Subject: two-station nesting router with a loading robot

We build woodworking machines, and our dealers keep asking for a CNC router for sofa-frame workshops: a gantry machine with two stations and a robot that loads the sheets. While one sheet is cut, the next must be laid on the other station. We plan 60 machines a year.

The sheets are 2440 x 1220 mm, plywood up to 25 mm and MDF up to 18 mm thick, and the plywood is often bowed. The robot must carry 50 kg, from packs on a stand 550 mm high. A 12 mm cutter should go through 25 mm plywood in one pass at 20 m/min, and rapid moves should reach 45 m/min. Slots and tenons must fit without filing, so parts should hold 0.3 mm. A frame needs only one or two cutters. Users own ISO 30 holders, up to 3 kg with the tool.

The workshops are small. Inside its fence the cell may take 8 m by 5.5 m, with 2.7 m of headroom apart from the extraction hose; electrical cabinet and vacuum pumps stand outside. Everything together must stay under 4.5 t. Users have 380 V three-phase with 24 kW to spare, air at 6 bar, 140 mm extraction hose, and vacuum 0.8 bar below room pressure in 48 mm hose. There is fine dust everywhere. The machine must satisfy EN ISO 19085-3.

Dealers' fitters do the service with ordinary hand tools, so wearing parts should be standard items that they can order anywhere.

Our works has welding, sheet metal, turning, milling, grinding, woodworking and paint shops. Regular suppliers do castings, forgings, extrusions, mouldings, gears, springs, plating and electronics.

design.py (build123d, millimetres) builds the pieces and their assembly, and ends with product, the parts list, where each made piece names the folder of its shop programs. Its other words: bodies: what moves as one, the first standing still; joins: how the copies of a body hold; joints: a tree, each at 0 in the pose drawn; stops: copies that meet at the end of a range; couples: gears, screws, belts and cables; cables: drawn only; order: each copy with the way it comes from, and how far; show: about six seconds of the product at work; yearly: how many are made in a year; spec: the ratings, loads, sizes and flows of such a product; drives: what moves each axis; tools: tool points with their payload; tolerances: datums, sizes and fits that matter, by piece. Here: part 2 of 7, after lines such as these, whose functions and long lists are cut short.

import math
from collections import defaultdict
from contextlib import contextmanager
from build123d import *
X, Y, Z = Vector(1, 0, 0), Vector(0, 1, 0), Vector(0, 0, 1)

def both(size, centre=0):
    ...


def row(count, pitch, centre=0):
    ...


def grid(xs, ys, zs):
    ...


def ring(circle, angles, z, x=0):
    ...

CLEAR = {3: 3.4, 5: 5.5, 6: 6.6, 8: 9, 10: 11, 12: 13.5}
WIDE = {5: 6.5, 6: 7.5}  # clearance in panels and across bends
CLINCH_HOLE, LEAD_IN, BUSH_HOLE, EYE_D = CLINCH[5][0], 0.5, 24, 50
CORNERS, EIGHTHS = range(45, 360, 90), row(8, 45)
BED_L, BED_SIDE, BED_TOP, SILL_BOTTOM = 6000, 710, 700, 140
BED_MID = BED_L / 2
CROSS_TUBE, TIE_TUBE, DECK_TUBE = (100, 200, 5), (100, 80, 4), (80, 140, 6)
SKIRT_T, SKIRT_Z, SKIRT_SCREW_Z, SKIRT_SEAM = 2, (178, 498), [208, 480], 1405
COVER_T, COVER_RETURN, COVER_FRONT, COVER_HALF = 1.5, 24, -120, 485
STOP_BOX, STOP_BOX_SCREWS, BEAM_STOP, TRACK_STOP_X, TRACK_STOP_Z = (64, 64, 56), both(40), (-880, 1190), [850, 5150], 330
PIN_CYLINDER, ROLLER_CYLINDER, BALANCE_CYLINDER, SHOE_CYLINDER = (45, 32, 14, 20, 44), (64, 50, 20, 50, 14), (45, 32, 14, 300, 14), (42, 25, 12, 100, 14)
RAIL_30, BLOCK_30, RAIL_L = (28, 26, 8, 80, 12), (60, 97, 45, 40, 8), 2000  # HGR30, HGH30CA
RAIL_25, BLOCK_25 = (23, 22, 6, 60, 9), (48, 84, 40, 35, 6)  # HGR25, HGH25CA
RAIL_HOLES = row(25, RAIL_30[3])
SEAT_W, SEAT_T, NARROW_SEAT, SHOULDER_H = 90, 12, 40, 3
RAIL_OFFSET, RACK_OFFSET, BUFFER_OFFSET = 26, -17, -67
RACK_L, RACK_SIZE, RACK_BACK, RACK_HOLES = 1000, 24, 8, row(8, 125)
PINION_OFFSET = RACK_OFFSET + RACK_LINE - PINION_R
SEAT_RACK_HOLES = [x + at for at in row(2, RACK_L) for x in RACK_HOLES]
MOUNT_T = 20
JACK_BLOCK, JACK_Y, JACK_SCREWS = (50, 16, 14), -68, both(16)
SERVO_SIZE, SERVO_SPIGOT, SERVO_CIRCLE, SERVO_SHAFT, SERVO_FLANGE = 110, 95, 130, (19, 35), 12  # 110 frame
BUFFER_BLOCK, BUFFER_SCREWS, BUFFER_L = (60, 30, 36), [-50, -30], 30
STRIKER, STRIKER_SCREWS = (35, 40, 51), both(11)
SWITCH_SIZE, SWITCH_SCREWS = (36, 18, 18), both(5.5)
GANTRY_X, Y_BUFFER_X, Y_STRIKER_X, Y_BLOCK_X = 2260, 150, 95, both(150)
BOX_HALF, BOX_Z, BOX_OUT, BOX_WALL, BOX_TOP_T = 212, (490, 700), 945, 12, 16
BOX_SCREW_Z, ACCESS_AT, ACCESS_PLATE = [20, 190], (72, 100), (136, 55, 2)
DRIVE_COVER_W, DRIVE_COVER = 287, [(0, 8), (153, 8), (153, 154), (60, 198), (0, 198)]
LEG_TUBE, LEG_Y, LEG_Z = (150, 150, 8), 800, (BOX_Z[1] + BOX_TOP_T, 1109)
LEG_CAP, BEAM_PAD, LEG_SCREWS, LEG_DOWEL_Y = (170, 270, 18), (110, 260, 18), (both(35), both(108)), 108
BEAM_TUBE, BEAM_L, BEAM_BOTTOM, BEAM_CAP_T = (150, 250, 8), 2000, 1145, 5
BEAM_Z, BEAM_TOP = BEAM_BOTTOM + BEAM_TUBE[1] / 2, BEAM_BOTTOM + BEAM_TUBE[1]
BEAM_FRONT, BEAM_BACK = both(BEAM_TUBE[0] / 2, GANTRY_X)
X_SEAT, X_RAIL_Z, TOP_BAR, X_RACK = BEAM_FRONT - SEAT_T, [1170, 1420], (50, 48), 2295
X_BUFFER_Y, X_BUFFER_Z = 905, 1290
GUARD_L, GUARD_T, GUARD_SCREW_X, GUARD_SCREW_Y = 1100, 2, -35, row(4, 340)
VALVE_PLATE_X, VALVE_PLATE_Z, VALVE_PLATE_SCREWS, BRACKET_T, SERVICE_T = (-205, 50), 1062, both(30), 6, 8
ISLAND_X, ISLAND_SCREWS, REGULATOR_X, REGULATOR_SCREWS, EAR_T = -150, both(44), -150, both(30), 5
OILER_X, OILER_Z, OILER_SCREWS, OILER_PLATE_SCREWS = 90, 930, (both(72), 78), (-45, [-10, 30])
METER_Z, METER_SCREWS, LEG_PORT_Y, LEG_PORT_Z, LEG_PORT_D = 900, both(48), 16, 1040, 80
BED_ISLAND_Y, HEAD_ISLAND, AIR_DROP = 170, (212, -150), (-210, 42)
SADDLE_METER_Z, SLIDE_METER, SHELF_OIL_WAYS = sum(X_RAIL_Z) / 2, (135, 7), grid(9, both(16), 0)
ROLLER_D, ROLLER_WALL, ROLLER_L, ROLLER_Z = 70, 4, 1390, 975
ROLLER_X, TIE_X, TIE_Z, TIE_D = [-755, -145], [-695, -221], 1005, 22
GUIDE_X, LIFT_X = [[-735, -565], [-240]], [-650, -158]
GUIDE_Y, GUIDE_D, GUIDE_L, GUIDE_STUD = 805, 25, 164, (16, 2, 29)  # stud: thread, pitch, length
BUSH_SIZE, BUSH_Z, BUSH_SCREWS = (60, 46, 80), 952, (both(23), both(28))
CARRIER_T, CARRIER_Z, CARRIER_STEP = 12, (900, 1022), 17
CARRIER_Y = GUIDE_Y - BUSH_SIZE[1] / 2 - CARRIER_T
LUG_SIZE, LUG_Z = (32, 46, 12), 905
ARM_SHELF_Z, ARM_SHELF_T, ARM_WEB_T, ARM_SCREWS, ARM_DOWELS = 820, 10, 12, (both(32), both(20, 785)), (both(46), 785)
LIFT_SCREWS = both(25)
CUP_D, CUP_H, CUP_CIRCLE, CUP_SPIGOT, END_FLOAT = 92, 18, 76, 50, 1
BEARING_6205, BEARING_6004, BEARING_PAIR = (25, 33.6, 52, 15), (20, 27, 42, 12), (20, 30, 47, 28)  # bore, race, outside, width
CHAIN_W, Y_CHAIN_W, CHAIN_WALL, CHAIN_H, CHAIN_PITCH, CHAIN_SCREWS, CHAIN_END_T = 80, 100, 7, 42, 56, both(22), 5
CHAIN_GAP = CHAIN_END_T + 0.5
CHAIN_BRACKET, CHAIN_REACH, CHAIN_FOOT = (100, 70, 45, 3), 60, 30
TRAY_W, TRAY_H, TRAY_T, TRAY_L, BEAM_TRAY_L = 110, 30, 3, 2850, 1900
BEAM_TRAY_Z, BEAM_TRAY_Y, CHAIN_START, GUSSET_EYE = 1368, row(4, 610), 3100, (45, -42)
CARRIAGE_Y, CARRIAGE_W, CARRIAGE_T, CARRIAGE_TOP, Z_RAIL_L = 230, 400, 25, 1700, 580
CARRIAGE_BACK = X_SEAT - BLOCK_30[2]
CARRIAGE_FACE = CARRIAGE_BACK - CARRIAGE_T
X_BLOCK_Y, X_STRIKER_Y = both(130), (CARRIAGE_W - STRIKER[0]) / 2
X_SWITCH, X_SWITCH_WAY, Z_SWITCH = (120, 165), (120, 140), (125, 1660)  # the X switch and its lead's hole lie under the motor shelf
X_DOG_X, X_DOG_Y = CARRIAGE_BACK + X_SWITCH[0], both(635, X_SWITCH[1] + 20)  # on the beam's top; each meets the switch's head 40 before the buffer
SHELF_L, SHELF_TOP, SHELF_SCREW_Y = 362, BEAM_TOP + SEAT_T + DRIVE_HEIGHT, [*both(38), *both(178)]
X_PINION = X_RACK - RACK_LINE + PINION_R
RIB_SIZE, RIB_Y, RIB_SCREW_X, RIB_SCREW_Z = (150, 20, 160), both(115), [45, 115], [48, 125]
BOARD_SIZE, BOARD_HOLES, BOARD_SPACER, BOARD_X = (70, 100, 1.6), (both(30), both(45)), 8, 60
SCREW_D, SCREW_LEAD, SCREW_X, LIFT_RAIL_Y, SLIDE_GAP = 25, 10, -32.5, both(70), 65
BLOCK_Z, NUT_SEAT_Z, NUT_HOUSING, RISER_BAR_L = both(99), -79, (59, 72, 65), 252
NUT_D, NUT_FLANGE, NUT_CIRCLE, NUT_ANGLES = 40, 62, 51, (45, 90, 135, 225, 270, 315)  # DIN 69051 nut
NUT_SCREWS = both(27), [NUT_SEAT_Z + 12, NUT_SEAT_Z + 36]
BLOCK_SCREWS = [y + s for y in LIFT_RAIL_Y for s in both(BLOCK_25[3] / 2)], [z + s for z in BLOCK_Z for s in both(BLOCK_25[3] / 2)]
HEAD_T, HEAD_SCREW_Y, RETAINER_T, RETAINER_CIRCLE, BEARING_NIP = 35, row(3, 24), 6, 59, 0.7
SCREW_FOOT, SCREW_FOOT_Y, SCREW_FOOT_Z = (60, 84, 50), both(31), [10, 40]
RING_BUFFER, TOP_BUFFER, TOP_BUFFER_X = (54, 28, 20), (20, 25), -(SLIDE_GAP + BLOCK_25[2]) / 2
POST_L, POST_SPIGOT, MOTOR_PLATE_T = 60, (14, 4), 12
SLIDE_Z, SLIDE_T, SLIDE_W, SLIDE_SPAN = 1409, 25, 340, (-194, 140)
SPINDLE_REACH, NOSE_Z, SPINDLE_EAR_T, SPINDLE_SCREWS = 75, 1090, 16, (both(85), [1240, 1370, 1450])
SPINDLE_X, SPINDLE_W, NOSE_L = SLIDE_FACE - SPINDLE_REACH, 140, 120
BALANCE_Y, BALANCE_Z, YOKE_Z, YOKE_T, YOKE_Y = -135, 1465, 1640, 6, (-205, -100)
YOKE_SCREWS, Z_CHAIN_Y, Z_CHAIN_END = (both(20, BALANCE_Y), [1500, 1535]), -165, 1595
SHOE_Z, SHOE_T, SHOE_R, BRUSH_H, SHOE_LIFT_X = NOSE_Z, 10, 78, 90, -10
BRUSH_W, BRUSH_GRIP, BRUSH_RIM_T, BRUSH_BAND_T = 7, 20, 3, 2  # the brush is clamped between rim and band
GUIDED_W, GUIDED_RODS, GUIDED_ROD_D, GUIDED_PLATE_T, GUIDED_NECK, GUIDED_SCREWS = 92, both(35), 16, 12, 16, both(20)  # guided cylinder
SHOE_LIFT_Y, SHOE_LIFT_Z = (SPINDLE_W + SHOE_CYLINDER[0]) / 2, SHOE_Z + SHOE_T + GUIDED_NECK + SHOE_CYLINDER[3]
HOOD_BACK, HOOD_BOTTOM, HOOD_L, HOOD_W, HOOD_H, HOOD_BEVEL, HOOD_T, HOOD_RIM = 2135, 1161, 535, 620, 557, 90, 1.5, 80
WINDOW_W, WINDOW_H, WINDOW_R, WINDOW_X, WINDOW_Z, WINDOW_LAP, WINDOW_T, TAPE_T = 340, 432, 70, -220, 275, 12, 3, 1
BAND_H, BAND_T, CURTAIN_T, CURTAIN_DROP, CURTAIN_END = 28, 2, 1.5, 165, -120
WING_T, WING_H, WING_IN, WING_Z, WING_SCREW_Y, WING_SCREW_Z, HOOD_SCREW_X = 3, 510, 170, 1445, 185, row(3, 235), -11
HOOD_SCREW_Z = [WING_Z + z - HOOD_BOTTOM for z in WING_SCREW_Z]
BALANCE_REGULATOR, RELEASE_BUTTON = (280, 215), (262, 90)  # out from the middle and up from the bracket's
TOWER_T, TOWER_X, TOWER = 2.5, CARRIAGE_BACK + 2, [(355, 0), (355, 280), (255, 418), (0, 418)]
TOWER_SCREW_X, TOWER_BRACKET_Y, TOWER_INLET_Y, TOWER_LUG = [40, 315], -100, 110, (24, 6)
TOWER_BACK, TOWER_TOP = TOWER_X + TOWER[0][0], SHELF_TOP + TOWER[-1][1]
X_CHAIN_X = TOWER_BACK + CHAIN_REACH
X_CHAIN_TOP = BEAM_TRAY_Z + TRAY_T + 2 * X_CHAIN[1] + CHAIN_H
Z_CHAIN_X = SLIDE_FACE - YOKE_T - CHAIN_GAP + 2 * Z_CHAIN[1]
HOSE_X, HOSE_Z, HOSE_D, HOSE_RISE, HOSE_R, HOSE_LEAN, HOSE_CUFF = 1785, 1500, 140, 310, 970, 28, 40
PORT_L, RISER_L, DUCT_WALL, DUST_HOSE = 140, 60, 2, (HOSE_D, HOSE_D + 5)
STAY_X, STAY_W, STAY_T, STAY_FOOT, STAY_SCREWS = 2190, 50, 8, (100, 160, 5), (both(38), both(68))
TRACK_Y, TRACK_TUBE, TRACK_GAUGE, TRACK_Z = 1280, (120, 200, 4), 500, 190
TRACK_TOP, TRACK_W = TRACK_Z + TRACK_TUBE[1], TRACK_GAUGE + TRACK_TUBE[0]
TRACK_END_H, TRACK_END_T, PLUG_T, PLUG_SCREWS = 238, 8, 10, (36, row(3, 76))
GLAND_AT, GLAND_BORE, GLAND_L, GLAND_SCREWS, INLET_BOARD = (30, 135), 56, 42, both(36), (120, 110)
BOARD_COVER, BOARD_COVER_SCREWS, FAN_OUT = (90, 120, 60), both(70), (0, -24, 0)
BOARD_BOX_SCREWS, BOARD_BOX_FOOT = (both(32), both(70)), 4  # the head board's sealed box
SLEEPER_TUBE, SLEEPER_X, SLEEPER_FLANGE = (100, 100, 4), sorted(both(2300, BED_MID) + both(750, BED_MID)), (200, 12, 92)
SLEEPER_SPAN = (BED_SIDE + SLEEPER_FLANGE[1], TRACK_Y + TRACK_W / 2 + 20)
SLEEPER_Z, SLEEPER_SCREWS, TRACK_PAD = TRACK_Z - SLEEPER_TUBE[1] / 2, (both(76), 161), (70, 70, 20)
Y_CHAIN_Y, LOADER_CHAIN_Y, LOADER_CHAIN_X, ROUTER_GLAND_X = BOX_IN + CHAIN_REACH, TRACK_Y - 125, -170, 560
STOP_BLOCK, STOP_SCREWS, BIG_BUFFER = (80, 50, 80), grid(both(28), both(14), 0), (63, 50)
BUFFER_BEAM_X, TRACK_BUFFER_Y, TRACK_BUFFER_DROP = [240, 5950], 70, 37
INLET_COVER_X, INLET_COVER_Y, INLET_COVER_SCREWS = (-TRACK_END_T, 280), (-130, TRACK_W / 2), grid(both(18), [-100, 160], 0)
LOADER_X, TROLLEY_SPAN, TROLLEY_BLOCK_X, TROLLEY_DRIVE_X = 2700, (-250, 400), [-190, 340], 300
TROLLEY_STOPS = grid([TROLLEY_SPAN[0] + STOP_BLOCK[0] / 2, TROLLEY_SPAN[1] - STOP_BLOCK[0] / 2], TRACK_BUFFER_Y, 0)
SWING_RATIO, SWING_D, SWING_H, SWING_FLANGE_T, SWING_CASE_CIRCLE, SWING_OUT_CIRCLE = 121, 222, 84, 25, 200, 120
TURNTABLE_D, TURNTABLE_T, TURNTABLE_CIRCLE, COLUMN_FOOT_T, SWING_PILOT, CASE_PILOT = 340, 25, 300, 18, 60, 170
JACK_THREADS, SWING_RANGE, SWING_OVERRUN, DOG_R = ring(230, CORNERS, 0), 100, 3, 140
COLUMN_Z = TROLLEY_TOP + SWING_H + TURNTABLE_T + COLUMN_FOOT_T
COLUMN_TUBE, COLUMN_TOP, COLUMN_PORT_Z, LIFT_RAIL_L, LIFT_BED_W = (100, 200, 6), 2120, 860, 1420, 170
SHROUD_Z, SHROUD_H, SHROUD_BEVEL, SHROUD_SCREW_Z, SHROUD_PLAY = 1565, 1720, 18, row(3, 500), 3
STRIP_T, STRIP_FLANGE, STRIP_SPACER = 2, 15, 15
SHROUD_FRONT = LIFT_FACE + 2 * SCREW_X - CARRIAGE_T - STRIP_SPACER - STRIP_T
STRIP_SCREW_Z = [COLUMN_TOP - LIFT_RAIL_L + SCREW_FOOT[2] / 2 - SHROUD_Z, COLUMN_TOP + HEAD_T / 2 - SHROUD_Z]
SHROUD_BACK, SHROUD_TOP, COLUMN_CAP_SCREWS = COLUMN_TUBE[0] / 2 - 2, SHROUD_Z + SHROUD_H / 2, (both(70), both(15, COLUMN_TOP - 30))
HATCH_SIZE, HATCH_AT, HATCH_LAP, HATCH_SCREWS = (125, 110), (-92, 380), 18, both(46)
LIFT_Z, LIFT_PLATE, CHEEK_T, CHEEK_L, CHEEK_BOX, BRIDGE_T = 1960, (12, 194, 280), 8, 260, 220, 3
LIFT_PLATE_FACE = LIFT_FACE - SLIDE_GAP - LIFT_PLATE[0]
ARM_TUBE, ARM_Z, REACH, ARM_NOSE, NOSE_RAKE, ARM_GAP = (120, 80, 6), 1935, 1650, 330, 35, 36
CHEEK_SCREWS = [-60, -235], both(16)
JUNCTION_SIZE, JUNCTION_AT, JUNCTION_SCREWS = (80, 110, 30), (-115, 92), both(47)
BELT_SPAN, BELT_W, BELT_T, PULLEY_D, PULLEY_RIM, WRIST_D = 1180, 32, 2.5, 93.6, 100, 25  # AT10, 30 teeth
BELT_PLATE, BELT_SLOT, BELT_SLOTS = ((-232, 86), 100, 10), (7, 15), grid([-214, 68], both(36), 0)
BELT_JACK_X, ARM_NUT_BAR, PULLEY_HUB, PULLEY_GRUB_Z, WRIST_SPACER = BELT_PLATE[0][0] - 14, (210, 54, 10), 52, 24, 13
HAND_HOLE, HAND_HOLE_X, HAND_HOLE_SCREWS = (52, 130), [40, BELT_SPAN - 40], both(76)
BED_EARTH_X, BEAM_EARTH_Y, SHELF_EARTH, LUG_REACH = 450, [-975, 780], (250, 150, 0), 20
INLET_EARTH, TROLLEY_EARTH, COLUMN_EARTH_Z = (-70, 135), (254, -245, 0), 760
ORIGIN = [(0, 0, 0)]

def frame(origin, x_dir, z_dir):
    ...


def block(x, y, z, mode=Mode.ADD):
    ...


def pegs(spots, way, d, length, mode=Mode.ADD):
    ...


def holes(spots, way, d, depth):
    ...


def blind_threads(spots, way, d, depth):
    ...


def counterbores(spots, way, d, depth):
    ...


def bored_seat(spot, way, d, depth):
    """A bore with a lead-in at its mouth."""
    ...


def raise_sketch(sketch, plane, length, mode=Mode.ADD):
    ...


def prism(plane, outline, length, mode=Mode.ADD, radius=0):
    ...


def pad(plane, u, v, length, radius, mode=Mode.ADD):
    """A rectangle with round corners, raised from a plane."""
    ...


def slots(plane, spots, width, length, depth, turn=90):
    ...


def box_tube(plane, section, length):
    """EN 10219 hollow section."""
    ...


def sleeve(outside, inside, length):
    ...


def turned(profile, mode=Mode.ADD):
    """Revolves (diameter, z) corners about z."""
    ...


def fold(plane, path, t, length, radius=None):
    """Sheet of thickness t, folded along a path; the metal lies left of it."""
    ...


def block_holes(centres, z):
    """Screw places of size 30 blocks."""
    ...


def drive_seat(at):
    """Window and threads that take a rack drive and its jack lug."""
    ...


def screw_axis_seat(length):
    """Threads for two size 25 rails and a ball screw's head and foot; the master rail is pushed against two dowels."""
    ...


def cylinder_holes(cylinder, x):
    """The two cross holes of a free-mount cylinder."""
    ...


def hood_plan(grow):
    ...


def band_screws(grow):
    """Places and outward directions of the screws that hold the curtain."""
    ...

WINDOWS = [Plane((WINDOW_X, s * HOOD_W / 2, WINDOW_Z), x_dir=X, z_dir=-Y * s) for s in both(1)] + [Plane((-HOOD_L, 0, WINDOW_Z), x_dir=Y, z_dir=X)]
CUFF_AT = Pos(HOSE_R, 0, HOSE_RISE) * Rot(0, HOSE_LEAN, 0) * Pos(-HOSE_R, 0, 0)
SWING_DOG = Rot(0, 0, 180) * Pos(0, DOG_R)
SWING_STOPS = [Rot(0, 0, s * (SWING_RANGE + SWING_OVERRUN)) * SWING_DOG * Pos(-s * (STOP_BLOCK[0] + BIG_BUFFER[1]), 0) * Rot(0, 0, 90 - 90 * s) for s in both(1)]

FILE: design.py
def leg(side):
    half, wall = LEG_TUBE[0] / 2, LEG_TUBE[2]
    box_tube(Plane.XY, LEG_TUBE, (0, LEG_Z[1] - LEG_Z[0]))
    holes(grid(ARM_SCREWS[0], side * half, [z - LEG_Z[0] for z in ARM_SCREWS[1]]), -Y * side, 8, wall)
    holes(grid(ARM_DOWELS[0], side * half, ARM_DOWELS[1] - LEG_Z[0]), -Y * side, 10, wall)
    holes([(half, side * LEG_PORT_Y, LEG_PORT_Z - LEG_Z[0])], -X, LEG_PORT_D, wall)  # cable way


def make_near_leg():
    half, wall = LEG_TUBE[0] / 2, LEG_TUBE[2]
    with BuildPart() as tube:
        leg(-1)
        holes(grid(VALVE_PLATE_SCREWS, half, VALVE_PLATE_Z - LEG_Z[0]), -Y, 6, wall)
        holes(grid(OILER_X + OILER_PLATE_SCREWS[0], -half, [OILER_Z + z - LEG_Z[0] for z in OILER_PLATE_SCREWS[1]]), Y, 6, wall)
        holes(grid(half, 0, [METER_Z + z - LEG_Z[0] for z in METER_SCREWS]), -X, 5, wall)
    return tube.part


def make_far_leg():
    with BuildPart() as tube:
        leg(1)
    return tube.part


def make_leg_cap():
    with BuildPart() as plate:
        pad(Plane.XY, *LEG_CAP[:2], (0, LEG_CAP[2]), 8)
        holes(grid(*LEG_SCREWS, 0), Z, CLEAR[12], LEG_CAP[2])
        holes([(0, LEG_DOWEL_Y, 0)], Z, 10, LEG_CAP[2])
    return plate.part


def make_drive_cover_flange():
    with BuildPart() as plate:
        pad(Plane.XZ, 2 * BOX_HALF, (-6, BOX_Z[1] - BOX_Z[0]), (0, SKIRT_T), 3)
        pad(Plane.XZ, DRIVE_COVER_W - 10, (14, 192), (0, SKIRT_T), 5, Mode.SUBTRACT)
        holes(grid(both(BOX_HALF - BOX_WALL / 2), 0, BOX_SCREW_Z), -Y, WIDE[5], SKIRT_T)
    return plate.part


def make_drive_cover():
    with BuildPart() as cover:
        fold(Plane.YZ, DRIVE_COVER, COVER_T, DRIVE_COVER_W)
    return cover.part


def make_drive_cover_side():
    with BuildPart() as side:
        prism(Plane.YZ, DRIVE_COVER, COVER_T)
    return side.part


def make_beam():
    width, height, wall = BEAM_TUBE
    buffer_y = [s * (X_BUFFER_Y - x) for s in both(1) for x in BUFFER_SCREWS]
    dog_y = [y - s * x for y, s in zip(X_DOG_Y, both(1)) for x in BUFFER_SCREWS]
    with BuildPart() as tube:
        box_tube(Plane.XZ, BEAM_TUBE, BEAM_L)
        holes(grid(-width / 2, buffer_y, X_BUFFER_Z - BEAM_Z), X, 6, wall)
        holes(grid(X_DOG_X - GANTRY_X, dog_y, height / 2), -Z, 6, wall)
        holes(grid(width / 2, BEAM_EARTH_Y, 0), -X, 6, wall)
        holes(grid(width / 2, [BEAM_STOP[0] + y for y in STOP_BOX_SCREWS], BEAM_STOP[1] - BEAM_Z), -X, 5, wall)
        holes(grid(GUARD_SCREW_X, GUARD_SCREW_Y, -height / 2), Z, 6, wall)
    return tube.part


def make_beam_cap():
    with BuildPart() as plate:
        pad(Plane.XZ, *BEAM_TUBE[:2], BEAM_CAP_T, 2 * BEAM_TUBE[2])
    return plate.part


def make_beam_pad():
    with BuildPart() as plate:
        pad(Plane.XY, *BEAM_PAD[:2], (0, BEAM_PAD[2]), 8)
        holes(grid(*LEG_SCREWS, 0), Z, 12, BEAM_PAD[2])
        holes([(0, LEG_DOWEL_Y, 0)], Z, 10, BEAM_PAD[2])
    return plate.part


def make_lower_seat():
    with BuildPart() as bar:
        block(RAIL_L, NARROW_SEAT, (-SEAT_T, 0))
        block(RAIL_L, (RAIL_30[0] / 2, NARROW_SEAT / 2), (0, SHOULDER_H))  # the master rail lies on it
        holes(grid(RAIL_HOLES, 0, 0), -Z, 8, SEAT_T)
    return bar.part


def make_upper_seat():
    with BuildPart() as bar:
        block(RAIL_L, TOP_BAR[0], (-TOP_BAR[1], 0))
        blind_threads(grid(RAIL_HOLES, 0, 0), -Z, 8, 15)
    return bar.part


def make_rack_seat():
    with BuildPart() as bar:
        block(RAIL_L, NARROW_SEAT, (-SEAT_T, 0))
        block(RAIL_L, (RACK_BACK, NARROW_SEAT / 2), (0, SHOULDER_H))  # datum for the racks' backs
        holes(grid(SEAT_RACK_HOLES, 0, 0), -Z, 6, SEAT_T)
    return bar.part


def make_tray_gusset():
    reach = X_CHAIN_X + TRAY_W / 2 - BEAM_BACK - 10
    with BuildPart() as plate:
        prism(Plane.XZ, [(0, 0), (0, -130), (20, -130), (150, -20), (reach, -12), (reach, 0)], BRACKET_T)
        holes([(GUSSET_EYE[0], -BRACKET_T / 2, GUSSET_EYE[1])], Y, EYE_D, BRACKET_T)  # carries the cables to the near leg
    return plate.part


def tray(length):
    fold(Plane.YZ, [(-TRAY_W / 2, TRAY_H), (-TRAY_W / 2, 0), (TRAY_W / 2, 0), (TRAY_W / 2, TRAY_H)], TRAY_T, length)


def make_beam_tray():
    with BuildPart() as channel:
        tray(BEAM_TRAY_L)
        holes(grid(0, CHAIN_SCREWS, 0), Z, CLEAR[5], TRAY_T)
    return channel.part


def make_bed_tray():
    with BuildPart() as channel:
        tray((1, TRAY_L))
        holes(grid(CHAIN_START - BED_MID, CHAIN_SCREWS, 0), Z, CLEAR[5], TRAY_T)
    return channel.part


def gland_seat(t):
    holes(ORIGIN, -Z, GLAND_BORE + 6, t)
    holes(grid(GLAND_SCREWS, GLAND_SCREWS, 0), -Z, 5, t)


def make_gland_plate():
    with BuildPart() as plate:
        pad(Plane.XY, TRAY_W, TRAY_W, (-BRACKET_T, 0), 3)
        gland_seat(BRACKET_T)
    return plate.part


def make_chain_bracket():
    reach, width, height, t = CHAIN_BRACKET
    with BuildPart() as angle:
        fold(Plane.XZ, [(0, height), (0, 0), (reach, 0)], t, width)
        holes(grid(0, CHAIN_SCREWS, CHAIN_FOOT), X, CLEAR[5], t)
        holes(grid([CHAIN_REACH + x for x in CHAIN_SCREWS], 0, 0) + grid(CHAIN_FOOT, CHAIN_SCREWS, 0), Z, CLEAR[5], t)
    return angle.part


def make_roller_guard():
    with BuildPart() as guard:
        fold(Plane.XZ, [(18, 0), (-22, 0), (-22, -55), (-95, -55), (-165, -95), (-165, -117)], GUARD_T, GUARD_L)
        holes(grid(0, GUARD_SCREW_Y, 0), -Z, WIDE[6], GUARD_T)
    return guard.part


def make_air_plate():
    with BuildPart() as plate:
        pad(Plane.XZ, VALVE_PLATE_X, 64, (-SERVICE_T, 0), 5)
        holes(grid(VALVE_PLATE_SCREWS, 0, 0), Y, CLEAR[6], SERVICE_T)
        holes(grid([ISLAND_X + x for x in ISLAND_SCREWS] + [REGULATOR_X + x for x in REGULATOR_SCREWS], 0, 0), Y, 5, SERVICE_T)
    return plate.part


def make_oiler_plate():
    with BuildPart() as plate:
        pad(Plane.XZ, 166, (-30, 90), (0, SERVICE_T), 5)
        holes(grid(OILER_PLATE_SCREWS[0], 0, OILER_PLATE_SCREWS[1]), -Y, CLEAR[6], SERVICE_T)
        holes(grid(OILER_SCREWS[0], 0, OILER_SCREWS[1]), -Y, 6, SERVICE_T)
    return plate.part


# ---------------------------------------------------------------- press rollers

ARM_WEB_Y = LEG_Y + LEG_TUBE[1] / 2
ARM_TIP = GUIDE_X[0][0] - 35


def make_outrigger_web():
    with BuildPart() as plate:
        prism(Plane.XZ, [(ARM_TIP, 0), (ARM_TIP, -42), (-140, -88), (62, -88), (62, 0)], ARM_WEB_T, radius=4)
        with Locations((0, -ARM_WEB_T / 2, -ARM_SHELF_Z - ARM_SHELF_T)):
            holes(grid(ARM_SCREWS[0], 0, ARM_SCREWS[1]), Y, CLEAR[8], ARM_WEB_T)
            holes(grid(ARM_DOWELS[0], 0, ARM_DOWELS[1]), Y, 10, ARM_WEB_T)  # the dowels carry the presses' moment
    return plate.part


def make_outrigger_shelf():
    out, end = ARM_WEB_Y - GUIDE_Y, -LEG_TUBE[0] / 2 - 5
    outline = [(ARM_TIP, out), (ARM_TIP, -38), (-510, -38), (-470, 30), (-330, 30), (-290, -38), (end, -38), (end, out)]
    with BuildPart() as plate:
        prism(Plane.XY, outline, ARM_SHELF_T, radius=5)
        holes([(*AIR_DROP, -ARM_SHELF_T / 2)], Z, 36, ARM_SHELF_T)
        holes(grid(GUIDE_X[0] + GUIDE_X[1], 0, -ARM_SHELF_T / 2), Z, GUIDE_STUD[0] + 0.5, ARM_SHELF_T)
        with Locations(*grid(LIFT_X, 0, -ARM_SHELF_T / 2)):
            holes(ORIGIN, Z, 24, ARM_SHELF_T)
            holes(grid(LIFT_SCREWS, LIFT_SCREWS, 0), Z, CLEAR[6], ARM_SHELF_T)
    return plate.part


def make_guide_rod():
    """Its nut is tightened with the carrier in place."""
    d, (stud, pitch, length) = GUIDE_D - 0.04, GUIDE_STUD
    with BuildPart() as rod:
        turned([(0, -length), (stud - 1.5 * pitch, -length), (stud, 0.75 * pitch - length), (stud, 0), (d - 1, 0), (d, 0.5), (d, GUIDE_L - 1), (d - 2, GUIDE_L), (0, GUIDE_L)])
    return rod.part


def carrier(unit, outline):
    """Origin on the roller's axis."""
    shift, face = ROLLER_X[unit], -CARRIER_T / 2
    prism(Plane.XZ, outline, CARRIER_T, radius=12)
    with Locations(frame((0, -face, 0), X, -Y)):
        holes(ring(CUP_CIRCLE, CORNERS, 0), Z, 6, CARRIER_T)
    bush_x = [at + x - shift for at in GUIDE_X[unit] for x in BUSH_SCREWS[0]]
    holes(grid(bush_x, face, [BUSH_Z + z - ROLLER_Z for z in BUSH_SCREWS[1]]), Y, 5, CARRIER_T)
    holes([(TIE_X[unit] - shift, face, TIE_Z - ROLLER_Z)], Y, CLEAR[8], CARRIER_T)


def make_front_carrier():
    low, high = (z - ROLLER_Z for z in CARRIER_Z)
    with BuildPart() as plate:
        carrier(0, [(-50, high), (-50, -45), (-15, low), (205, low), (230, -58), (230, CARRIER_STEP), (86, CARRIER_STEP), (78, high)])  # stepped to pass under the curtain
    return plate.part


def make_rear_carrier():
    low, high = (z - ROLLER_Z for z in CARRIER_Z)
    with BuildPart() as plate:
        carrier(1, [(-88, high), (-94, CARRIER_STEP), (-130, CARRIER_STEP), (-130, -58), (-108, low), (58, low), (58, 10), (35, high)])
    return plate.part


def make_lift_lug():
    with BuildPart() as lug:
        block(LUG_SIZE[0], LUG_SIZE[1], (0, LUG_SIZE[2]))
        holes(ORIGIN, Z, CLEAR[10], LUG_SIZE[2])
    return lug.part


def make_tie_bar():
    with BuildPart() as bar:
        pegs([(0, -CARRIER_Y, 0)], Y, TIE_D, 2 * CARRIER_Y)
        for s in both(1):
            blind_threads([(0, s * CARRIER_Y, 0)], -Y * s, 8, 16)
    return bar.part


def make_press_roller():
    with BuildPart() as tube:
        sleeve(ROLLER_D, ROLLER_D - 2 * ROLLER_WALL, ROLLER_L)
    return tube.part


def make_journal():
    plug, seat, shoulder = ROLLER_D - 2 * ROLLER_WALL - 0.2, BEARING_6205[0] + 0.01, CARRIER_Y - CUP_H - ROLLER_L / 2
    end = shoulder + BEARING_6205[3] + 1
    with BuildPart() as journal:
        turned([(0, -20), (plug - 2, -20), (plug, -19), (plug, 3), (plug - 2, 4), (31, 4), (31, shoulder), (seat, shoulder), (seat, end - 1), (seat - 2, end), (0, end)])
    return journal.part


def bearing_cup(floor, *foot):
    """The outer ring is a slip fit, H7; foot: the corners of the underside."""
    bore = BEARING_6205[2]
    turned([*foot, (CUP_D, 0), (CUP_D, CUP_H - 1), (CUP_D - 2, CUP_H), (bore + 1, CUP_H), (bore, CUP_H - LEAD_IN), (bore, floor), (44, floor)])
    holes(ring(CUP_CIRCLE, CORNERS, 0), Z, CLEAR[6], CUP_H)


def make_roller_housing():
    with BuildPart() as housing:
        bearing_cup(CUP_H - BEARING_6205[3] - END_FLOAT / 4, (44, 0))
    return housing.part


def make_bearing_housing():
    spigot = CUP_SPIGOT - 0.05
    with BuildPart() as housing:
        bearing_cup(CUP_H - BEARING_6205[3], (44, -4), (spigot - 1, -4), (spigot, -3.5), (spigot, 0))
        holes(ring(CUP_CIRCLE, [90], 0), Z, 6, CUP_H)  # takes the pin that sets the wrist's zero
    return housing.part


# ---------------------------------------------------------------- carriage, slide and hood

def make_saddle_plate():
    """Origin at the middle of the front face's top edge."""
    back, t = CARRIAGE_T, CARRIAGE_T
    with BuildPart() as plate:
        block((0, t), CARRIAGE_W, (-Z_RAIL_L, 0))
        screw_axis_seat(Z_RAIL_L)
        with Locations((0, 0, -CARRIAGE_TOP)):
            counterbores([(0, y, z) for y, z, _ in block_holes(grid(X_BLOCK_Y, X_RAIL_Z, 0), 0)], X, 8, t)
            counterbores(grid(0, SHELF_SCREW_Y, SHELF_TOP - MOUNT_T / 2) + grid(0, RIB_Y, [SHELF_TOP + z for z in RIB_SCREW_Z]), X, 8, t)
            counterbores(grid(0, both(X_STRIKER_Y), [X_BUFFER_Z + z for z in STRIKER_SCREWS]), X, 8, t)
            blind_threads(grid(back, METER_SCREWS, SADDLE_METER_Z), -X, 5, 10)
            blind_threads(grid(0, both(WING_SCREW_Y), [WING_Z + z for z in WING_SCREW_Z]), X, 6, 15)
            blind_threads(grid(0, Z_SWITCH[0], [Z_SWITCH[1] + z for z in SWITCH_SCREWS]), X, 3, 9)
            with Locations((0, BALANCE_Y, BALANCE_Z)):
                blind_threads(cylinder_holes(BALANCE_CYLINDER, 0), X, 5, 11)
    return plate.part


def make_motor_shelf():
    with BuildPart() as plate:
        block((0, SHELF_L), CARRIAGE_W, (-MOUNT_T, 0))
        drive_seat(Pos(X_PINION - CARRIAGE_BACK, 0) * Rot(0, 0, 90))
        counterbores(grid(RIB_SCREW_X, RIB_Y, -MOUNT_T), Z, 8, MOUNT_T)
        blind_threads(grid([BOARD_X + x for x in BOARD_HOLES[0]], BOARD_HOLES[1], 0), -Z, 3, 9)
        blind_threads(grid([BOARD_X + x for x in BOARD_BOX_SCREWS[0]], BOARD_BOX_SCREWS[1], 0), -Z, 5, 9)
        blind_threads(grid([HEAD_ISLAND[0] + x for x in ISLAND_SCREWS], HEAD_ISLAND[1], 0), -Z, 5, 8)
        blind_threads([SHELF_EARTH], -Z, 6, 12)
        holes([*SHELF_OIL_WAYS, (*X_SWITCH_WAY, 0)], -Z, CLEAR[8], MOUNT_T)
        blind_threads(grid([X_SWITCH[0] + x for x in SWITCH_SCREWS], X_SWITCH[1], -MOUNT_T), Z, 3, 9)
        blind_threads(grid(0, SHELF_SCREW_Y, -MOUNT_T / 2), X, 8, 18)
        for s in both(1):
            blind_threads(grid([TOWER_X - CARRIAGE_BACK + x for x in TOWER_SCREW_X], s * CARRIAGE_W / 2, -MOUNT_T / 2), -Y * s, 5, 11)
    return plate.part


def make_shelf_rib():
    length, t, height = RIB_SIZE
    with BuildPart() as rib:
        prism(Plane.XZ, [(0, 0), (length, 0), (length, 25), (25, height), (0, height)], t)
        blind_threads(grid(RIB_SCREW_X, 0, 0), Z, 8, 18)
        blind_threads(grid(0, 0, RIB_SCREW_Z), X, 8, 18)
    return rib.part


def make_thrust_housing():
    """Origin under the plate, on the ball screw's axis."""
    with BuildPart() as plate:
        pad(Plane.XY, 2 * (CARRIAGE_T - SCREW_X), 160, (0, HEAD_T), 6)
        holes(ORIGIN, Z, 40, HEAD_T)
        bored_seat((0, 0, HEAD_T), -Z, BEARING_PAIR[2], BEARING_PAIR[3] - BEARING_NIP)
        blind_threads(ring(RETAINER_CIRCLE, CORNERS, HEAD_T), -Z, 5, 13)
        blind_threads(ring(SERVO_CIRCLE, CORNERS, HEAD_T), -Z, 8, 19)
        for spot in ring(SERVO_CIRCLE, CORNERS, HEAD_T):
            bored_seat(spot, -Z, *POST_SPIGOT)
        blind_threads(grid(TOP_BUFFER_X - SCREW_X, LIFT_RAIL_Y, 0), Z, 6, 13)
        blind_threads(grid(SCREW_X - CARRIAGE_T, SCREW_FOOT_Y, HEAD_T / 2), X, 6, 16)
        holes(grid(CARRIAGE_T / 2 - SCREW_X, HEAD_SCREW_Y, 0), Z, CLEAR[8], HEAD_T)
    return plate.part


def make_bearing_retainer():
    with BuildPart() as retainer:
        sleeve(72, 40, (0, RETAINER_T))
        holes(ring(RETAINER_CIRCLE, CORNERS, 0), Z, CLEAR[5], RETAINER_T)
    return retainer.part


def make_tail_housing():
    """Carries the lower stop as well."""
    depth, width, t = SCREW_FOOT
    front = -SCREW_X - depth
    with BuildPart() as housing:
        pad(Plane.XY, (front, -SCREW_X), width, (0, t), 2)
        holes(ORIGIN, Z, 30, t)
        bored_seat((0, 0, 0), Z, BEARING_6004[2], 20)  # the outer ring floats as the screw warms
        counterbores(grid(front, SCREW_FOOT_Y, SCREW_FOOT_Z), X, 8, depth)
        blind_threads(grid(front, SCREW_FOOT_Y, t / 2), X, 6, 16)
    return housing.part


def make_nut_housing():
    depth, width, height = NUT_HOUSING
    face = -SLIDE_GAP - SCREW_X
    with BuildPart() as housing:
        pad(Plane.XY, (face, face + depth), width, (0, height), 2)
        bored_seat((0, 0, height), -Z, NUT_D, height)
        blind_threads(ring(NUT_CIRCLE, NUT_ANGLES, height), -Z, 6, 18)
        blind_threads(grid(face, NUT_SCREWS[0], [z - NUT_SEAT_Z for z in NUT_SCREWS[1]]), X, 6, 16)
    return housing.part


def make_motor_post():
    """Its two spigots centre the motor plate on the thrust housing."""
    d, length = POST_SPIGOT[0] - 0.03, POST_SPIGOT[1] - 0.5
    end = [(CLEAR[8], -length), (d - 1, -length), (d, 0.5 - length), (d, 0), (21, 0), (22, 0.5)]
    with BuildPart() as post:
        turned(end + [(size, POST_L - z) for size, z in end[::-1]])
    return post.part


def make_motor_plate():
    with BuildPart() as plate:
        pad(Plane.XY, SERVO_SIZE + 4, SERVO_SIZE + 4, (0, MOTOR_PLATE_T), 6)
        bored_seat((0, 0, MOTOR_PLATE_T), -Z, SERVO_SPIGOT, MOTOR_PLATE_T)
        for spot in ring(SERVO_CIRCLE, CORNERS, MOTOR_PLATE_T):
            bored_seat(spot, -Z, POST_SPIGOT[0], MOTOR_PLATE_T)
    return plate.part


def make_riser_bar():
    t = SLIDE_GAP - BLOCK_25[2]
    with BuildPart() as bar:
        pad(Plane.YZ, BLOCK_25[0], RISER_BAR_L, (0, t), 3)
        holes(grid(0, both(BLOCK_25[3] / 2), BLOCK_SCREWS[1]), X, CLEAR[6], t)
    return bar.part


def make_spindle_plate():
    """Origin on the front face, midway between the guide blocks."""
    with BuildPart() as plate:
        pad(Plane.YZ, SLIDE_W, SLIDE_SPAN, (0, SLIDE_T), 8)
        counterbores(grid(0, *BLOCK_SCREWS) + grid(0, *NUT_SCREWS), X, 6, SLIDE_T)
        holes(grid(0, SPINDLE_SCREWS[0], [z - SLIDE_Z for z in SPINDLE_SCREWS[1]]), X, 8, SLIDE_T)
        blind_threads(grid(0, YOKE_SCREWS[0], [z - SLIDE_Z for z in YOKE_SCREWS[1]]), X, 6, 13)
        blind_threads(grid(0, SLIDE_METER[0], [SLIDE_METER[1] + z for z in METER_SCREWS]), X, 5, 10)
    return plate.part


def make_balance_yoke():
    """Origin on the spindle plate's face, under the top flange."""
    rod_x = SLIDE_T + SLIDE_GAP - BALANCE_CYLINDER[0] / 2
    with BuildPart() as yoke:
        fold(Plane.XZ, [(rod_x + 14, YOKE_T), (-YOKE_T, YOKE_T), (-YOKE_T, -160)], YOKE_T, (BALANCE_Y - YOKE_Y[1], BALANCE_Y - YOKE_Y[0]), radius=8)
        holes([(rod_x, 0, 0)], Z, CLEAR[10], YOKE_T)
        with Locations((0, -BALANCE_Y, -YOKE_Z)):
            holes(grid(0, *YOKE_SCREWS), -X, CLEAR[6], YOKE_T)
            holes(grid(0, [Z_CHAIN_Y + y for y in CHAIN_SCREWS], Z_CHAIN_END), -X, CLEAR[5], YOKE_T)
    return yoke.part


def shoe_outline(radius, length, mode=Mode.ADD):
    with BuildSketch() as outline:
        with Locations(((HOSE_X - SPINDLE_X) / 2, 0)):
            SlotCenterToCenter(SPINDLE_X - HOSE_X, 2 * radius)
    raise_sketch(outline.sketch, Plane.XY, length, mode)


SHOE_SCREWS = grid([SHOE_LIFT_X + x for x in GUIDED_SCREWS], SHOE_LIFT_Y, 0)
BRUSH_SCREW_X = row(3, 60, (HOSE_X - SPINDLE_X) / 2)  # on the straight sides, clear of the shoe's own screws


def make_dust_shoe():
    with BuildPart() as plate:  # surrounds the spindle's nose over its whole stroke
        shoe_outline(SHOE_R, (0, SHOE_T))
        pad(Plane.XY, tuple(both(GUIDED_W / 2, SHOE_LIFT_X)), (0, SHOE_LIFT_Y + 19), (0, SHOE_T), 10)
        holes(ORIGIN, Z, 103, SHOE_T)
        holes(SHOE_SCREWS, Z, CLEAR[8], SHOE_T)
        holes([(HOSE_X - SPINDLE_X, 0, 0)], Z, HOSE_D - 2 * DUCT_WALL, SHOE_T)
    return plate.part


def brush_holes(d):
    reach = SHOE_R + BRUSH_BAND_T
    holes(grid(BRUSH_SCREW_X, -reach, -BRUSH_GRIP / 2), Y, d, 2 * reach)


def make_brush_rim():
    with BuildPart() as rim:
        shoe_outline(SHOE_R - BRUSH_W, (-BRUSH_GRIP, 0))
        shoe_outline(SHOE_R - BRUSH_W - BRUSH_RIM_T, (-BRUSH_GRIP, 0), Mode.SUBTRACT)
        brush_holes(3)
    return rim.part


def make_brush_band():
    with BuildPart() as band:
        shoe_outline(SHOE_R + BRUSH_BAND_T, (-BRUSH_GRIP, 0))
        shoe_outline(SHOE_R, (-BRUSH_GRIP, 0), Mode.SUBTRACT)
        brush_holes(CLEAR[3])
    return band.part


def make_dust_riser():
    with BuildPart() as tube:
        sleeve(HOSE_D, HOSE_D - 2 * DUCT_WALL, (0, RISER_L))
    return tube.part


def make_hood():
    with BuildPart() as hood:
        fold(Plane.XY, hood_plan(0), HOOD_T, (0, HOOD_H))
        for window in WINDOWS:
            pad(window, WINDOW_W, WINDOW_H, (0, HOOD_T), WINDOW_R, Mode.SUBTRACT)
        for spots, out in band_screws(0):
            holes(spots, -out, CLINCH_HOLE, HOOD_T)
        holes(grid(HOOD_SCREW_X, -HOOD_W / 2, HOOD_SCREW_Z), Y, WIDE[5], HOOD_W)
    return hood.part


def make_hood_rim():
    with BuildPart() as rim:  # keeps the hood from swaying
        prism(Plane.XY, hood_plan(-HOOD_T / 2) + hood_plan(-HOOD_RIM)[::-1], (0, HOOD_T))
    return rim.part


def make_window():
    with BuildPart() as pane:
        pad(Plane.XY, WINDOW_W + 2 * WINDOW_LAP, WINDOW_H + 2 * WINDOW_LAP, (0, WINDOW_T), WINDOW_R + WINDOW_LAP)
    return pane.part


def make_curtain():
    hem = (-CURTAIN_DROP, -12)
    with BuildPart() as curtain:
        fold(Plane.XY, hood_plan(CURTAIN_T), CURTAIN_T, (-CURTAIN_DROP, BAND_H), radius=2 * HOOD_T)
        block((CURTAIN_END, 0), 2 * HOOD_W, (-CURTAIN_DROP, 0), Mode.SUBTRACT)
        with Locations(*grid(row(7, 48, -290), 0, 0)):
            block(2, 2 * HOOD_W, hem, Mode.SUBTRACT)
        with Locations(*grid(-HOOD_L, row(10, 47), 0)):
            block(10, 2, hem, Mode.SUBTRACT)
        for spots, out in band_screws(0):
            holes(spots, out, WIDE[5], CURTAIN_T)
    return curtain.part


def make_curtain_strip():
    with BuildPart() as band:
        fold(Plane.XY, hood_plan(CURTAIN_T + BAND_T), BAND_T, (0, BAND_H), radius=2 * HOOD_T + CURTAIN_T)
        for spots, out in band_screws(CURTAIN_T):
            holes(spots, out, WIDE[5], BAND_T)
    return band.part


def hood_bracket():
    """Origin on the saddle plate's face, at the inner edge."""
    out, back = HOOD_W / 2 - HOOD_T - WING_IN, HOOD_BACK - CARRIAGE_FACE
    fold(Plane.XY, [(back, out), (-WING_T, out), (-WING_T, 0)], WING_T, WING_H)
    holes(grid(0, WING_SCREW_Y - WING_IN, WING_SCREW_Z), -X, WIDE[6], WING_T)
    holes(grid(back + HOOD_SCREW_X, out, WING_SCREW_Z), -Y, CLINCH_HOLE, WING_T)


def make_hood_bracket():
    with BuildPart() as angle:
        hood_bracket()
    return angle.part


def make_near_hood_bracket():
    """Fitted upside down; carries the balance regulator and the tool release button."""
    with BuildPart() as angle:
        hood_bracket()
        holes([(0, out - WING_IN, -up) for out, up in (BALANCE_REGULATOR, RELEASE_BUTTON)], -X, 20.5, WING_T)
    return angle.part

def tower_nuts():
    """Places of the clinch nuts for the stay and both chains, and the direction into the tower."""
    back, top = TOWER[0][0] - TOWER_T, TOWER[-1][1] - TOWER_T
    stay = grid([STAY_X - TOWER_X + x for x in STAY_SCREWS[0]], STAY_SCREWS[1], top)
    return [(stay + grid(Z_CHAIN_X - TOWER_X + CHAIN_FOOT, [Z_CHAIN_Y + y for y in CHAIN_SCREWS], top), -Z),
            (grid(back, [TOWER_BRACKET_Y + y for y in CHAIN_SCREWS], X_CHAIN_TOP - SHELF_TOP + CHAIN_GAP + CHAIN_FOOT), -X)]


def tower_lugs(y):
    inset = TOWER_T + TOWER_LUG[0] / 2
    return grid(TOWER[0][0] - inset, y, [40, 250]) + grid([20, 225], y, TOWER[-1][1] - inset)


def make_tower_lug():
    size, t = TOWER_LUG
    with BuildPart() as lug:
        block(size, t, size)
        holes([(0, -t / 2, 0)], Y, 5, t)
    return lug.part


def make_tower_cover():
    back, top, chain_z = TOWER[0][0], TOWER[-1][1], X_CHAIN_TOP - SHELF_TOP
    chain_x = Z_CHAIN_X - TOWER_X
    with BuildPart() as cover:
        fold(Plane.XZ, TOWER, TOWER_T, CARRIAGE_W)
        pad(Plane.XY, (chain_x - CHAIN_H + 4, chain_x - 4), tuple(both(28, Z_CHAIN_Y)), (top - TOWER_T, top), 8, Mode.SUBTRACT)
        pad(Plane.YZ, tuple(both(70, TOWER_INLET_Y)), (chain_z - 56, chain_z + 14), (back - TOWER_T, back), 15, Mode.SUBTRACT)
        for spots, inward in tower_nuts():
            holes(spots, -inward, CLINCH_HOLE, TOWER_T)
    return cover.part


def make_tower_side():
    """Comes off by itself, for the X drive, the board and the valves."""
    with BuildPart() as side:
        prism(Plane.XZ, [(0, 0), *TOWER], TOWER_T)
        for x in TOWER_SCREW_X:
            pad(Plane.XZ, tuple(both(12, x)), 2 * MOUNT_T - 2, TOWER_T, 4)
        holes(grid(TOWER_SCREW_X, -TOWER_T / 2, -MOUNT_T / 2) + tower_lugs(-TOWER_T / 2), Y, WIDE[5], TOWER_T)
    return side.part


def make_dust_port():
    with BuildPart() as tube:
        sleeve(HOSE_D, HOSE_D - 2 * DUCT_WALL, (0, PORT_L))
    return tube.part


def make_port_stay():
    port = Pos(HOSE_X - STAY_X, 0, HOSE_Z - TOWER_TOP - STAY_FOOT[2]) * CUFF_AT
    upper, lower = ((port * Pos(HOSE_D / 2, 0, z)).position for z in (105, 50))
    with BuildPart() as stay:
        prism(Plane.XZ, [(-STAY_W / 2, 0), (STAY_W / 2, 0), (STAY_W / 2, 265), (upper.X, upper.Z), (lower.X, lower.Z), (-STAY_W / 2, 235)], STAY_T)
    return stay.part


def make_stay_base():
    with BuildPart() as plate:
        pad(Plane.XY, *STAY_FOOT[:2], (0, STAY_FOOT[2]), 6)
        holes(grid(*STAY_SCREWS, 0), Z, CLEAR[5], STAY_FOOT[2])
    return plate.part


def make_io_board():
    with BuildPart() as board:
        block(BOARD_SIZE[0], BOARD_SIZE[1], (0, BOARD_SIZE[2]))
        holes(grid(*BOARD_HOLES, 0), Z, 3.2, BOARD_SIZE[2])
    return board.part


# ---------------------------------------------------------------- loader

def make_track_tube():
    with BuildPart() as tube:
        box_tube(Plane.YZ, TRACK_TUBE, BED_L)
    return tube.part


def make_outer_track_tube():
    box_x = [at + x - BED_MID for at in TRACK_STOP_X for x in STOP_BOX_SCREWS]
    with BuildPart() as tube:
        box_tube(Plane.YZ, TRACK_TUBE, BED_L)
        holes(grid(box_x, TRACK_TUBE[0] / 2, TRACK_STOP_Z - TRACK_Z - TRACK_TUBE[1] / 2), -Y, 5, TRACK_TUBE[2])
    return tube.part


def make_buffer_beam():
    """Origin on its top; the buffer points along x."""
    width, height, wall = DECK_TUBE
    with BuildPart() as tube:
        box_tube(Plane((0, 0, -height / 2), x_dir=X, z_dir=-Y), DECK_TUBE, TRACK_GAUGE - TRACK_TUBE[0])
        holes(grid(width / 2, both(TRACK_BUFFER_Y), -TRACK_BUFFER_DROP), -X, 10, wall)
        holes(INLET_COVER_SCREWS, -Z, 5, wall)
    return tube.part


def make_inlet_cover():
    with BuildPart() as sheet:
        pad(Plane.XY, INLET_COVER_X, INLET_COVER_Y, (0, SKIRT_T), 3)
        with Locations((BUFFER_BEAM_X[0], 0)):
            holes(INLET_COVER_SCREWS, Z, WIDE[5], SKIRT_T)
    return sheet.part


def make_track_bulkhead():
    width, height, wall = TRACK_TUBE
    with BuildPart() as plate:
        pad(Plane.YZ, width - 2 * wall - 0.2, height - 2 * wall - 0.2, PLUG_T, wall + 1)
        holes(grid(-PLUG_T / 2, *PLUG_SCREWS), X, 6, PLUG_T)
    return plate.part


def track_end_screws(x):
    return grid(x, both(TRACK_GAUGE / 2 + PLUG_SCREWS[0]), [TRACK_TUBE[1] / 2 + z for z in PLUG_SCREWS[1]])


GLAND_FRAME = frame((-TRACK_END_T, *GLAND_AT), Y, -X)
INLET_BOARD_FRAME = frame((0, *INLET_BOARD), Y, X)


def track_end():
    pad(Plane.YZ, TRACK_W, (0, TRACK_END_H), (-TRACK_END_T, 0), 5)
    holes(track_end_screws(0), -X, WIDE[6], TRACK_END_T)


def make_inlet_plate():
    with BuildPart() as plate:
        track_end()
        with Locations(GLAND_FRAME):
            gland_seat(TRACK_END_T)
        with Locations(INLET_BOARD_FRAME):
            holes(grid(*BOARD_HOLES, 0), -Z, 3, TRACK_END_T)
            holes(grid(0, BOARD_COVER_SCREWS, 0), -Z, 5, TRACK_END_T)
        holes([(0, *INLET_EARTH)], -X, 6, TRACK_END_T)
    return plate.part


def make_track_end():
    with BuildPart() as plate:
        track_end()
    return plate.part


def make_sleeper():
    with BuildPart() as tube:
        box_tube(Plane.XZ, SLEEPER_TUBE, (TRACK_Y - SLEEPER_SPAN[1], TRACK_Y - SLEEPER_SPAN[0]))
        holes(grid(0, both(TRACK_GAUGE / 2), -SLEEPER_TUBE[1] / 2), Z, 24, SLEEPER_TUBE[2])
    return tube.part


def make_sleeper_flange():
    length, t, height = SLEEPER_FLANGE
    with BuildPart() as plate:
        pad(Plane.XZ, length, (15 - height, 15), (-t, 0), 5)
        holes(grid(SLEEPER_SCREWS[0], 0, 0), Y, WIDE[6], t)
    return plate.part


def make_sleeper_pad():
    with BuildPart() as plate:
        pad(Plane.XY, *TRACK_PAD[:2], (-TRACK_PAD[2], 0), 5)
        holes(ORIGIN, -Z, 20, TRACK_PAD[2])
    return plate.part


TROLLEY_BLOCKS = grid(TROLLEY_BLOCK_X, both(TRACK_GAUGE / 2 + RAIL_OFFSET), 0)


def make_trolley_plate():
    with BuildPart() as plate:
        pad(Plane.XY, TROLLEY_SPAN, TRACK_W + 4, (-MOUNT_T, 0), 15)
        bored_seat((0, 0, 0), -Z, CASE_PILOT, MOUNT_T)
        pad(Plane.XY, (170, 340), (-220, 40), (-MOUNT_T, 0), 30, Mode.SUBTRACT)  # cable way
        drive_seat(Pos(TROLLEY_DRIVE_X, TRACK_GAUGE / 2 + PINION_OFFSET))
        holes(block_holes(TROLLEY_BLOCKS, 0), -Z, CLEAR[8], MOUNT_T)
        holes([TROLLEY_EARTH], -Z, 6, MOUNT_T)
        holes(ring(SWING_CASE_CIRCLE, EIGHTHS, 0), -Z, 10, MOUNT_T)
        with Locations(*TROLLEY_STOPS, *SWING_STOPS):
            holes(STOP_SCREWS, -Z, CLEAR[10], MOUNT_T)
        holes(grid(LOADER_CHAIN_X, [LOADER_CHAIN_Y - TRACK_Y + y for y in CHAIN_SCREWS], 0), -Z, CLEAR[5], MOUNT_T)
    return plate.part


def make_stop_block():
    """Travel and swing are mastered with a gauge block against its milled end."""
    length, width, height = STOP_BLOCK
    with BuildPart() as stop:
        block(length, width, (0, height))
        blind_threads(STOP_SCREWS, Z, 10, 20)
        blind_threads([(length / 2, 0, SWING_H / 2)], -X, 10, 14)
    return stop.part


def make_turntable():
    with BuildPart() as disc:
        pegs(ORIGIN, Z, TURNTABLE_D, TURNTABLE_T)
        bored_seat((0, 0, 0), Z, SWING_PILOT, TURNTABLE_T)
        counterbores(ring(SWING_OUT_CIRCLE, EIGHTHS, TURNTABLE_T), -Z, 10, TURNTABLE_T)
        holes(ring(TURNTABLE_CIRCLE, EIGHTHS, 0), Z, 12, TURNTABLE_T)
        holes(JACK_THREADS, Z, 8, TURNTABLE_T)  # to press it off the pilot
        with Locations(SWING_DOG * Pos(0, 0, TURNTABLE_T)):
            counterbores(STOP_SCREWS, -Z, 10, TURNTABLE_T)
    return disc.part


def make_column_base():
    with BuildPart() as disc:
        pegs(ORIGIN, Z, TURNTABLE_D, COLUMN_FOOT_T)
        holes(ring(TURNTABLE_CIRCLE, EIGHTHS, 0), Z, CLEAR[12], COLUMN_FOOT_T)
    return disc.part


def make_column():
    depth, width, wall = COLUMN_TUBE
    with BuildPart() as tube:
        box_tube(Plane.XY, COLUMN_TUBE, (0, COLUMN_TOP - COLUMN_Z))
        holes(grid(0, -width / 2, [SHROUD_Z + z - COLUMN_Z for z in SHROUD_SCREW_Z]), Y, 6, width)
        holes(grid(depth / 2, COLUMN_CAP_SCREWS[0], [z - COLUMN_Z for z in COLUMN_CAP_SCREWS[1]]) + [(depth / 2, 0, COLUMN_EARTH_Z - COLUMN_Z)], -X, 6, wall)
        holes([(depth / 2, 0, COLUMN_PORT_Z - COLUMN_Z)], -X, EYE_D, wall)  # cable way
    return tube.part


def make_column_seat():
    with BuildPart() as plate:
        block((0, CARRIAGE_T), LIFT_BED_W, (-LIFT_RAIL_L, 0))
        screw_axis_seat(LIFT_RAIL_L)
    return plate.part


CHEEK_Y = both(ARM_TUBE[0] / 2 + CHEEK_T / 2)


HATCH = frame((HATCH_AT[0], -COLUMN_TUBE[1] / 2 - COVER_T, HATCH_AT[1]), X, -Y)


def make_column_cover():
    """One side; it comes off sideways. The other side is the same, upside down."""
    side, lip = COLUMN_TUBE[1] / 2 + COVER_T, ARM_TUBE[0] / 2 + CHEEK_T + SHROUD_PLAY
    with BuildPart() as cover:
        fold(Plane.XY, [(SHROUD_FRONT, -lip), (SHROUD_FRONT, SHROUD_BEVEL - side), (SHROUD_FRONT + SHROUD_BEVEL, -side), (SHROUD_BACK, -side)], COVER_T, SHROUD_H)
        holes(grid(0, -side, SHROUD_SCREW_Z), Y, WIDE[6], COVER_T)
        pad(Plane(HATCH), *(size - 2 * HATCH_LAP for size in HATCH_SIZE), (-COVER_T, 0), 8, Mode.SUBTRACT)
        with Locations(HATCH):
            holes(grid(0, HATCH_SCREWS, 0), -Z, CLINCH_HOLE, COVER_T)
    return cover.part


def make_grease_hatch():
    """Behind it pass the grease nipples of the lift's blocks and nut."""
    with BuildPart() as plate:
        pad(Plane.XY, *HATCH_SIZE, (0, COVER_T), 10)
        holes(grid(0, HATCH_SCREWS, 0), Z, WIDE[5], COVER_T)
    return plate.part


def make_column_strip():
    """The cover's front between the arm's cheeks: a channel, screwed on at both ends."""
    half, back = ARM_TUBE[0] / 2 - SHROUD_PLAY, SHROUD_FRONT + STRIP_FLANGE
    with BuildPart() as channel:
        fold(Plane.XY, [(back, half), (SHROUD_FRONT, half), (SHROUD_FRONT, -half), (back, -half)], STRIP_T, SHROUD_H)
        holes(grid(SHROUD_FRONT, SCREW_FOOT_Y, STRIP_SCREW_Z), X, WIDE[6], STRIP_T)
    return channel.part


def make_column_cap():
    """Comes off by itself, for the lift's servo."""
    back, side, foot = COLUMN_TUBE[0] / 2 + COVER_T, COLUMN_TUBE[1] / 2 + COVER_T, COLUMN_TOP - 60 - SHROUD_TOP
    with BuildPart() as cap:
        fold(Plane.XZ, [(back, foot), (back, COVER_T), (SHROUD_FRONT, COVER_T)], COVER_T, 2 * side)
        for s in both(1):
            prism(Plane.XY, [(SHROUD_FRONT, s * side), (SHROUD_FRONT, s * (side - SHROUD_BEVEL)), (SHROUD_FRONT + SHROUD_BEVEL, s * side)], (0, COVER_T), Mode.SUBTRACT)
        pad(Plane.YZ, 90, tuple(both(130, foot)), (0, back), 15, Mode.SUBTRACT)  # cable way
        holes(grid(back, COLUMN_CAP_SCREWS[0], [z - SHROUD_TOP for z in COLUMN_CAP_SCREWS[1]]), -X, WIDE[6], COVER_T)
    return cap.part


def make_lift_plate():
    t, width, height = LIFT_PLATE
    with BuildPart() as plate:
        pad(Plane.YZ, width, height, (0, t), 6)
        pad(Plane.YZ, 80, tuple(both(36, -height / 2)), (0, t), 6, Mode.SUBTRACT)  # passes the strip's spacers
        holes(grid(0, *BLOCK_SCREWS) + grid(0, *NUT_SCREWS), X, CLEAR[6], t)
    return plate.part


CHEEK_TOP = LIFT_Z + 135 - ARM_Z


def make_arm_cheek():
    """Origin on the lift plate, level with the arm's middle."""
    half = ARM_TUBE[1] / 2 - 2
    with BuildPart() as plate:
        prism(Plane.XZ, [(0, -70), (0, CHEEK_TOP), (-CHEEK_BOX, CHEEK_TOP), (-CHEEK_BOX, half), (-CHEEK_L, half), (-CHEEK_L, -half), (-60, -half)], CHEEK_T)
        holes(grid(CHEEK_SCREWS[0], -CHEEK_T / 2, CHEEK_SCREWS[1]), Y, CLEAR[10], CHEEK_T)
        holes(grid([JUNCTION_AT[0] + x for x in JUNCTION_SCREWS], -CHEEK_T / 2, JUNCTION_AT[1]), Y, 5, CHEEK_T)
    return plate.part


def make_cheek_bridge():
    with BuildPart() as sheet:
        fold(Plane.XZ, [(-ARM_GAP, 0), (-CHEEK_BOX, 0), (-CHEEK_BOX, ARM_TUBE[1] / 2 + 2 - CHEEK_TOP)], BRIDGE_T, ARM_TUBE[0])
        for y in both(ARM_TUBE[0] / 2):  # the key's way to the guide blocks' screws
            block((-CHEEK_BOX, BRIDGE_T - CHEEK_BOX), tuple(both(15, y)), (-62, -10), Mode.SUBTRACT)
    return sheet.part


def make_loader_arm():
    """Origin on the wrist's axis."""
    width, height, wall = ARM_TUBE
    root = REACH + LIFT_PLATE_FACE
    with BuildPart() as tube:
        box_tube(Plane.YZ, ARM_TUBE, (-ARM_NOSE, root - ARM_GAP))
        prism(Plane.XZ, [(-ARM_NOSE, height / 2), (-ARM_NOSE, -height / 2), (height * math.tan(math.radians(NOSE_RAKE)) - ARM_NOSE, -height / 2)], width, Mode.SUBTRACT)
        holes([(0, 0, height / 2)], -Z, CUP_SPIGOT, height)
        holes(ring(CUP_CIRCLE, CORNERS, height / 2), -Z, 6, height)
        with Locations((BELT_SPAN, 0, height / 2)):
            holes(ORIGIN, -Z, CUP_SPIGOT + 10, wall)
            holes(BELT_SLOTS + grid(BELT_JACK_X, JACK_SCREWS, 0), -Z, 6, wall)
        slots(Plane.XZ, grid(HAND_HOLE_X, 0, 0), *HAND_HOLE, (-width / 2, wall - width / 2), turn=0)  # to hold the pulleys, reach their set screws and feel the belt
        holes(grid([at + x for at in HAND_HOLE_X for x in HAND_HOLE_SCREWS], width / 2, 0), -Y, 5, wall)
        holes(grid([root + x for x in CHEEK_SCREWS[0]], -width / 2, CHEEK_SCREWS[1]), Y, CLEAR[10], width)
    return tube.part


def make_hand_hole_cover():
    with BuildPart() as plate:
        pad(Plane.XY, 2 * HAND_HOLE_SCREWS[1] + 20, HAND_HOLE[0] + 8, (0, COVER_T), 10)
        holes(grid(HAND_HOLE_SCREWS, 0, 0), Z, WIDE[5], COVER_T)
    return plate.part


def make_arm_nut_bar():
    length, height, t = ARM_NUT_BAR
    with BuildPart() as bar:
        pad(Plane.XZ, tuple(both(length / 2, sum(CHEEK_SCREWS[0]) / 2)), height, t, 4)
        holes(grid(CHEEK_SCREWS[0], -t / 2, CHEEK_SCREWS[1]), Y, 10, t)
    return bar.part
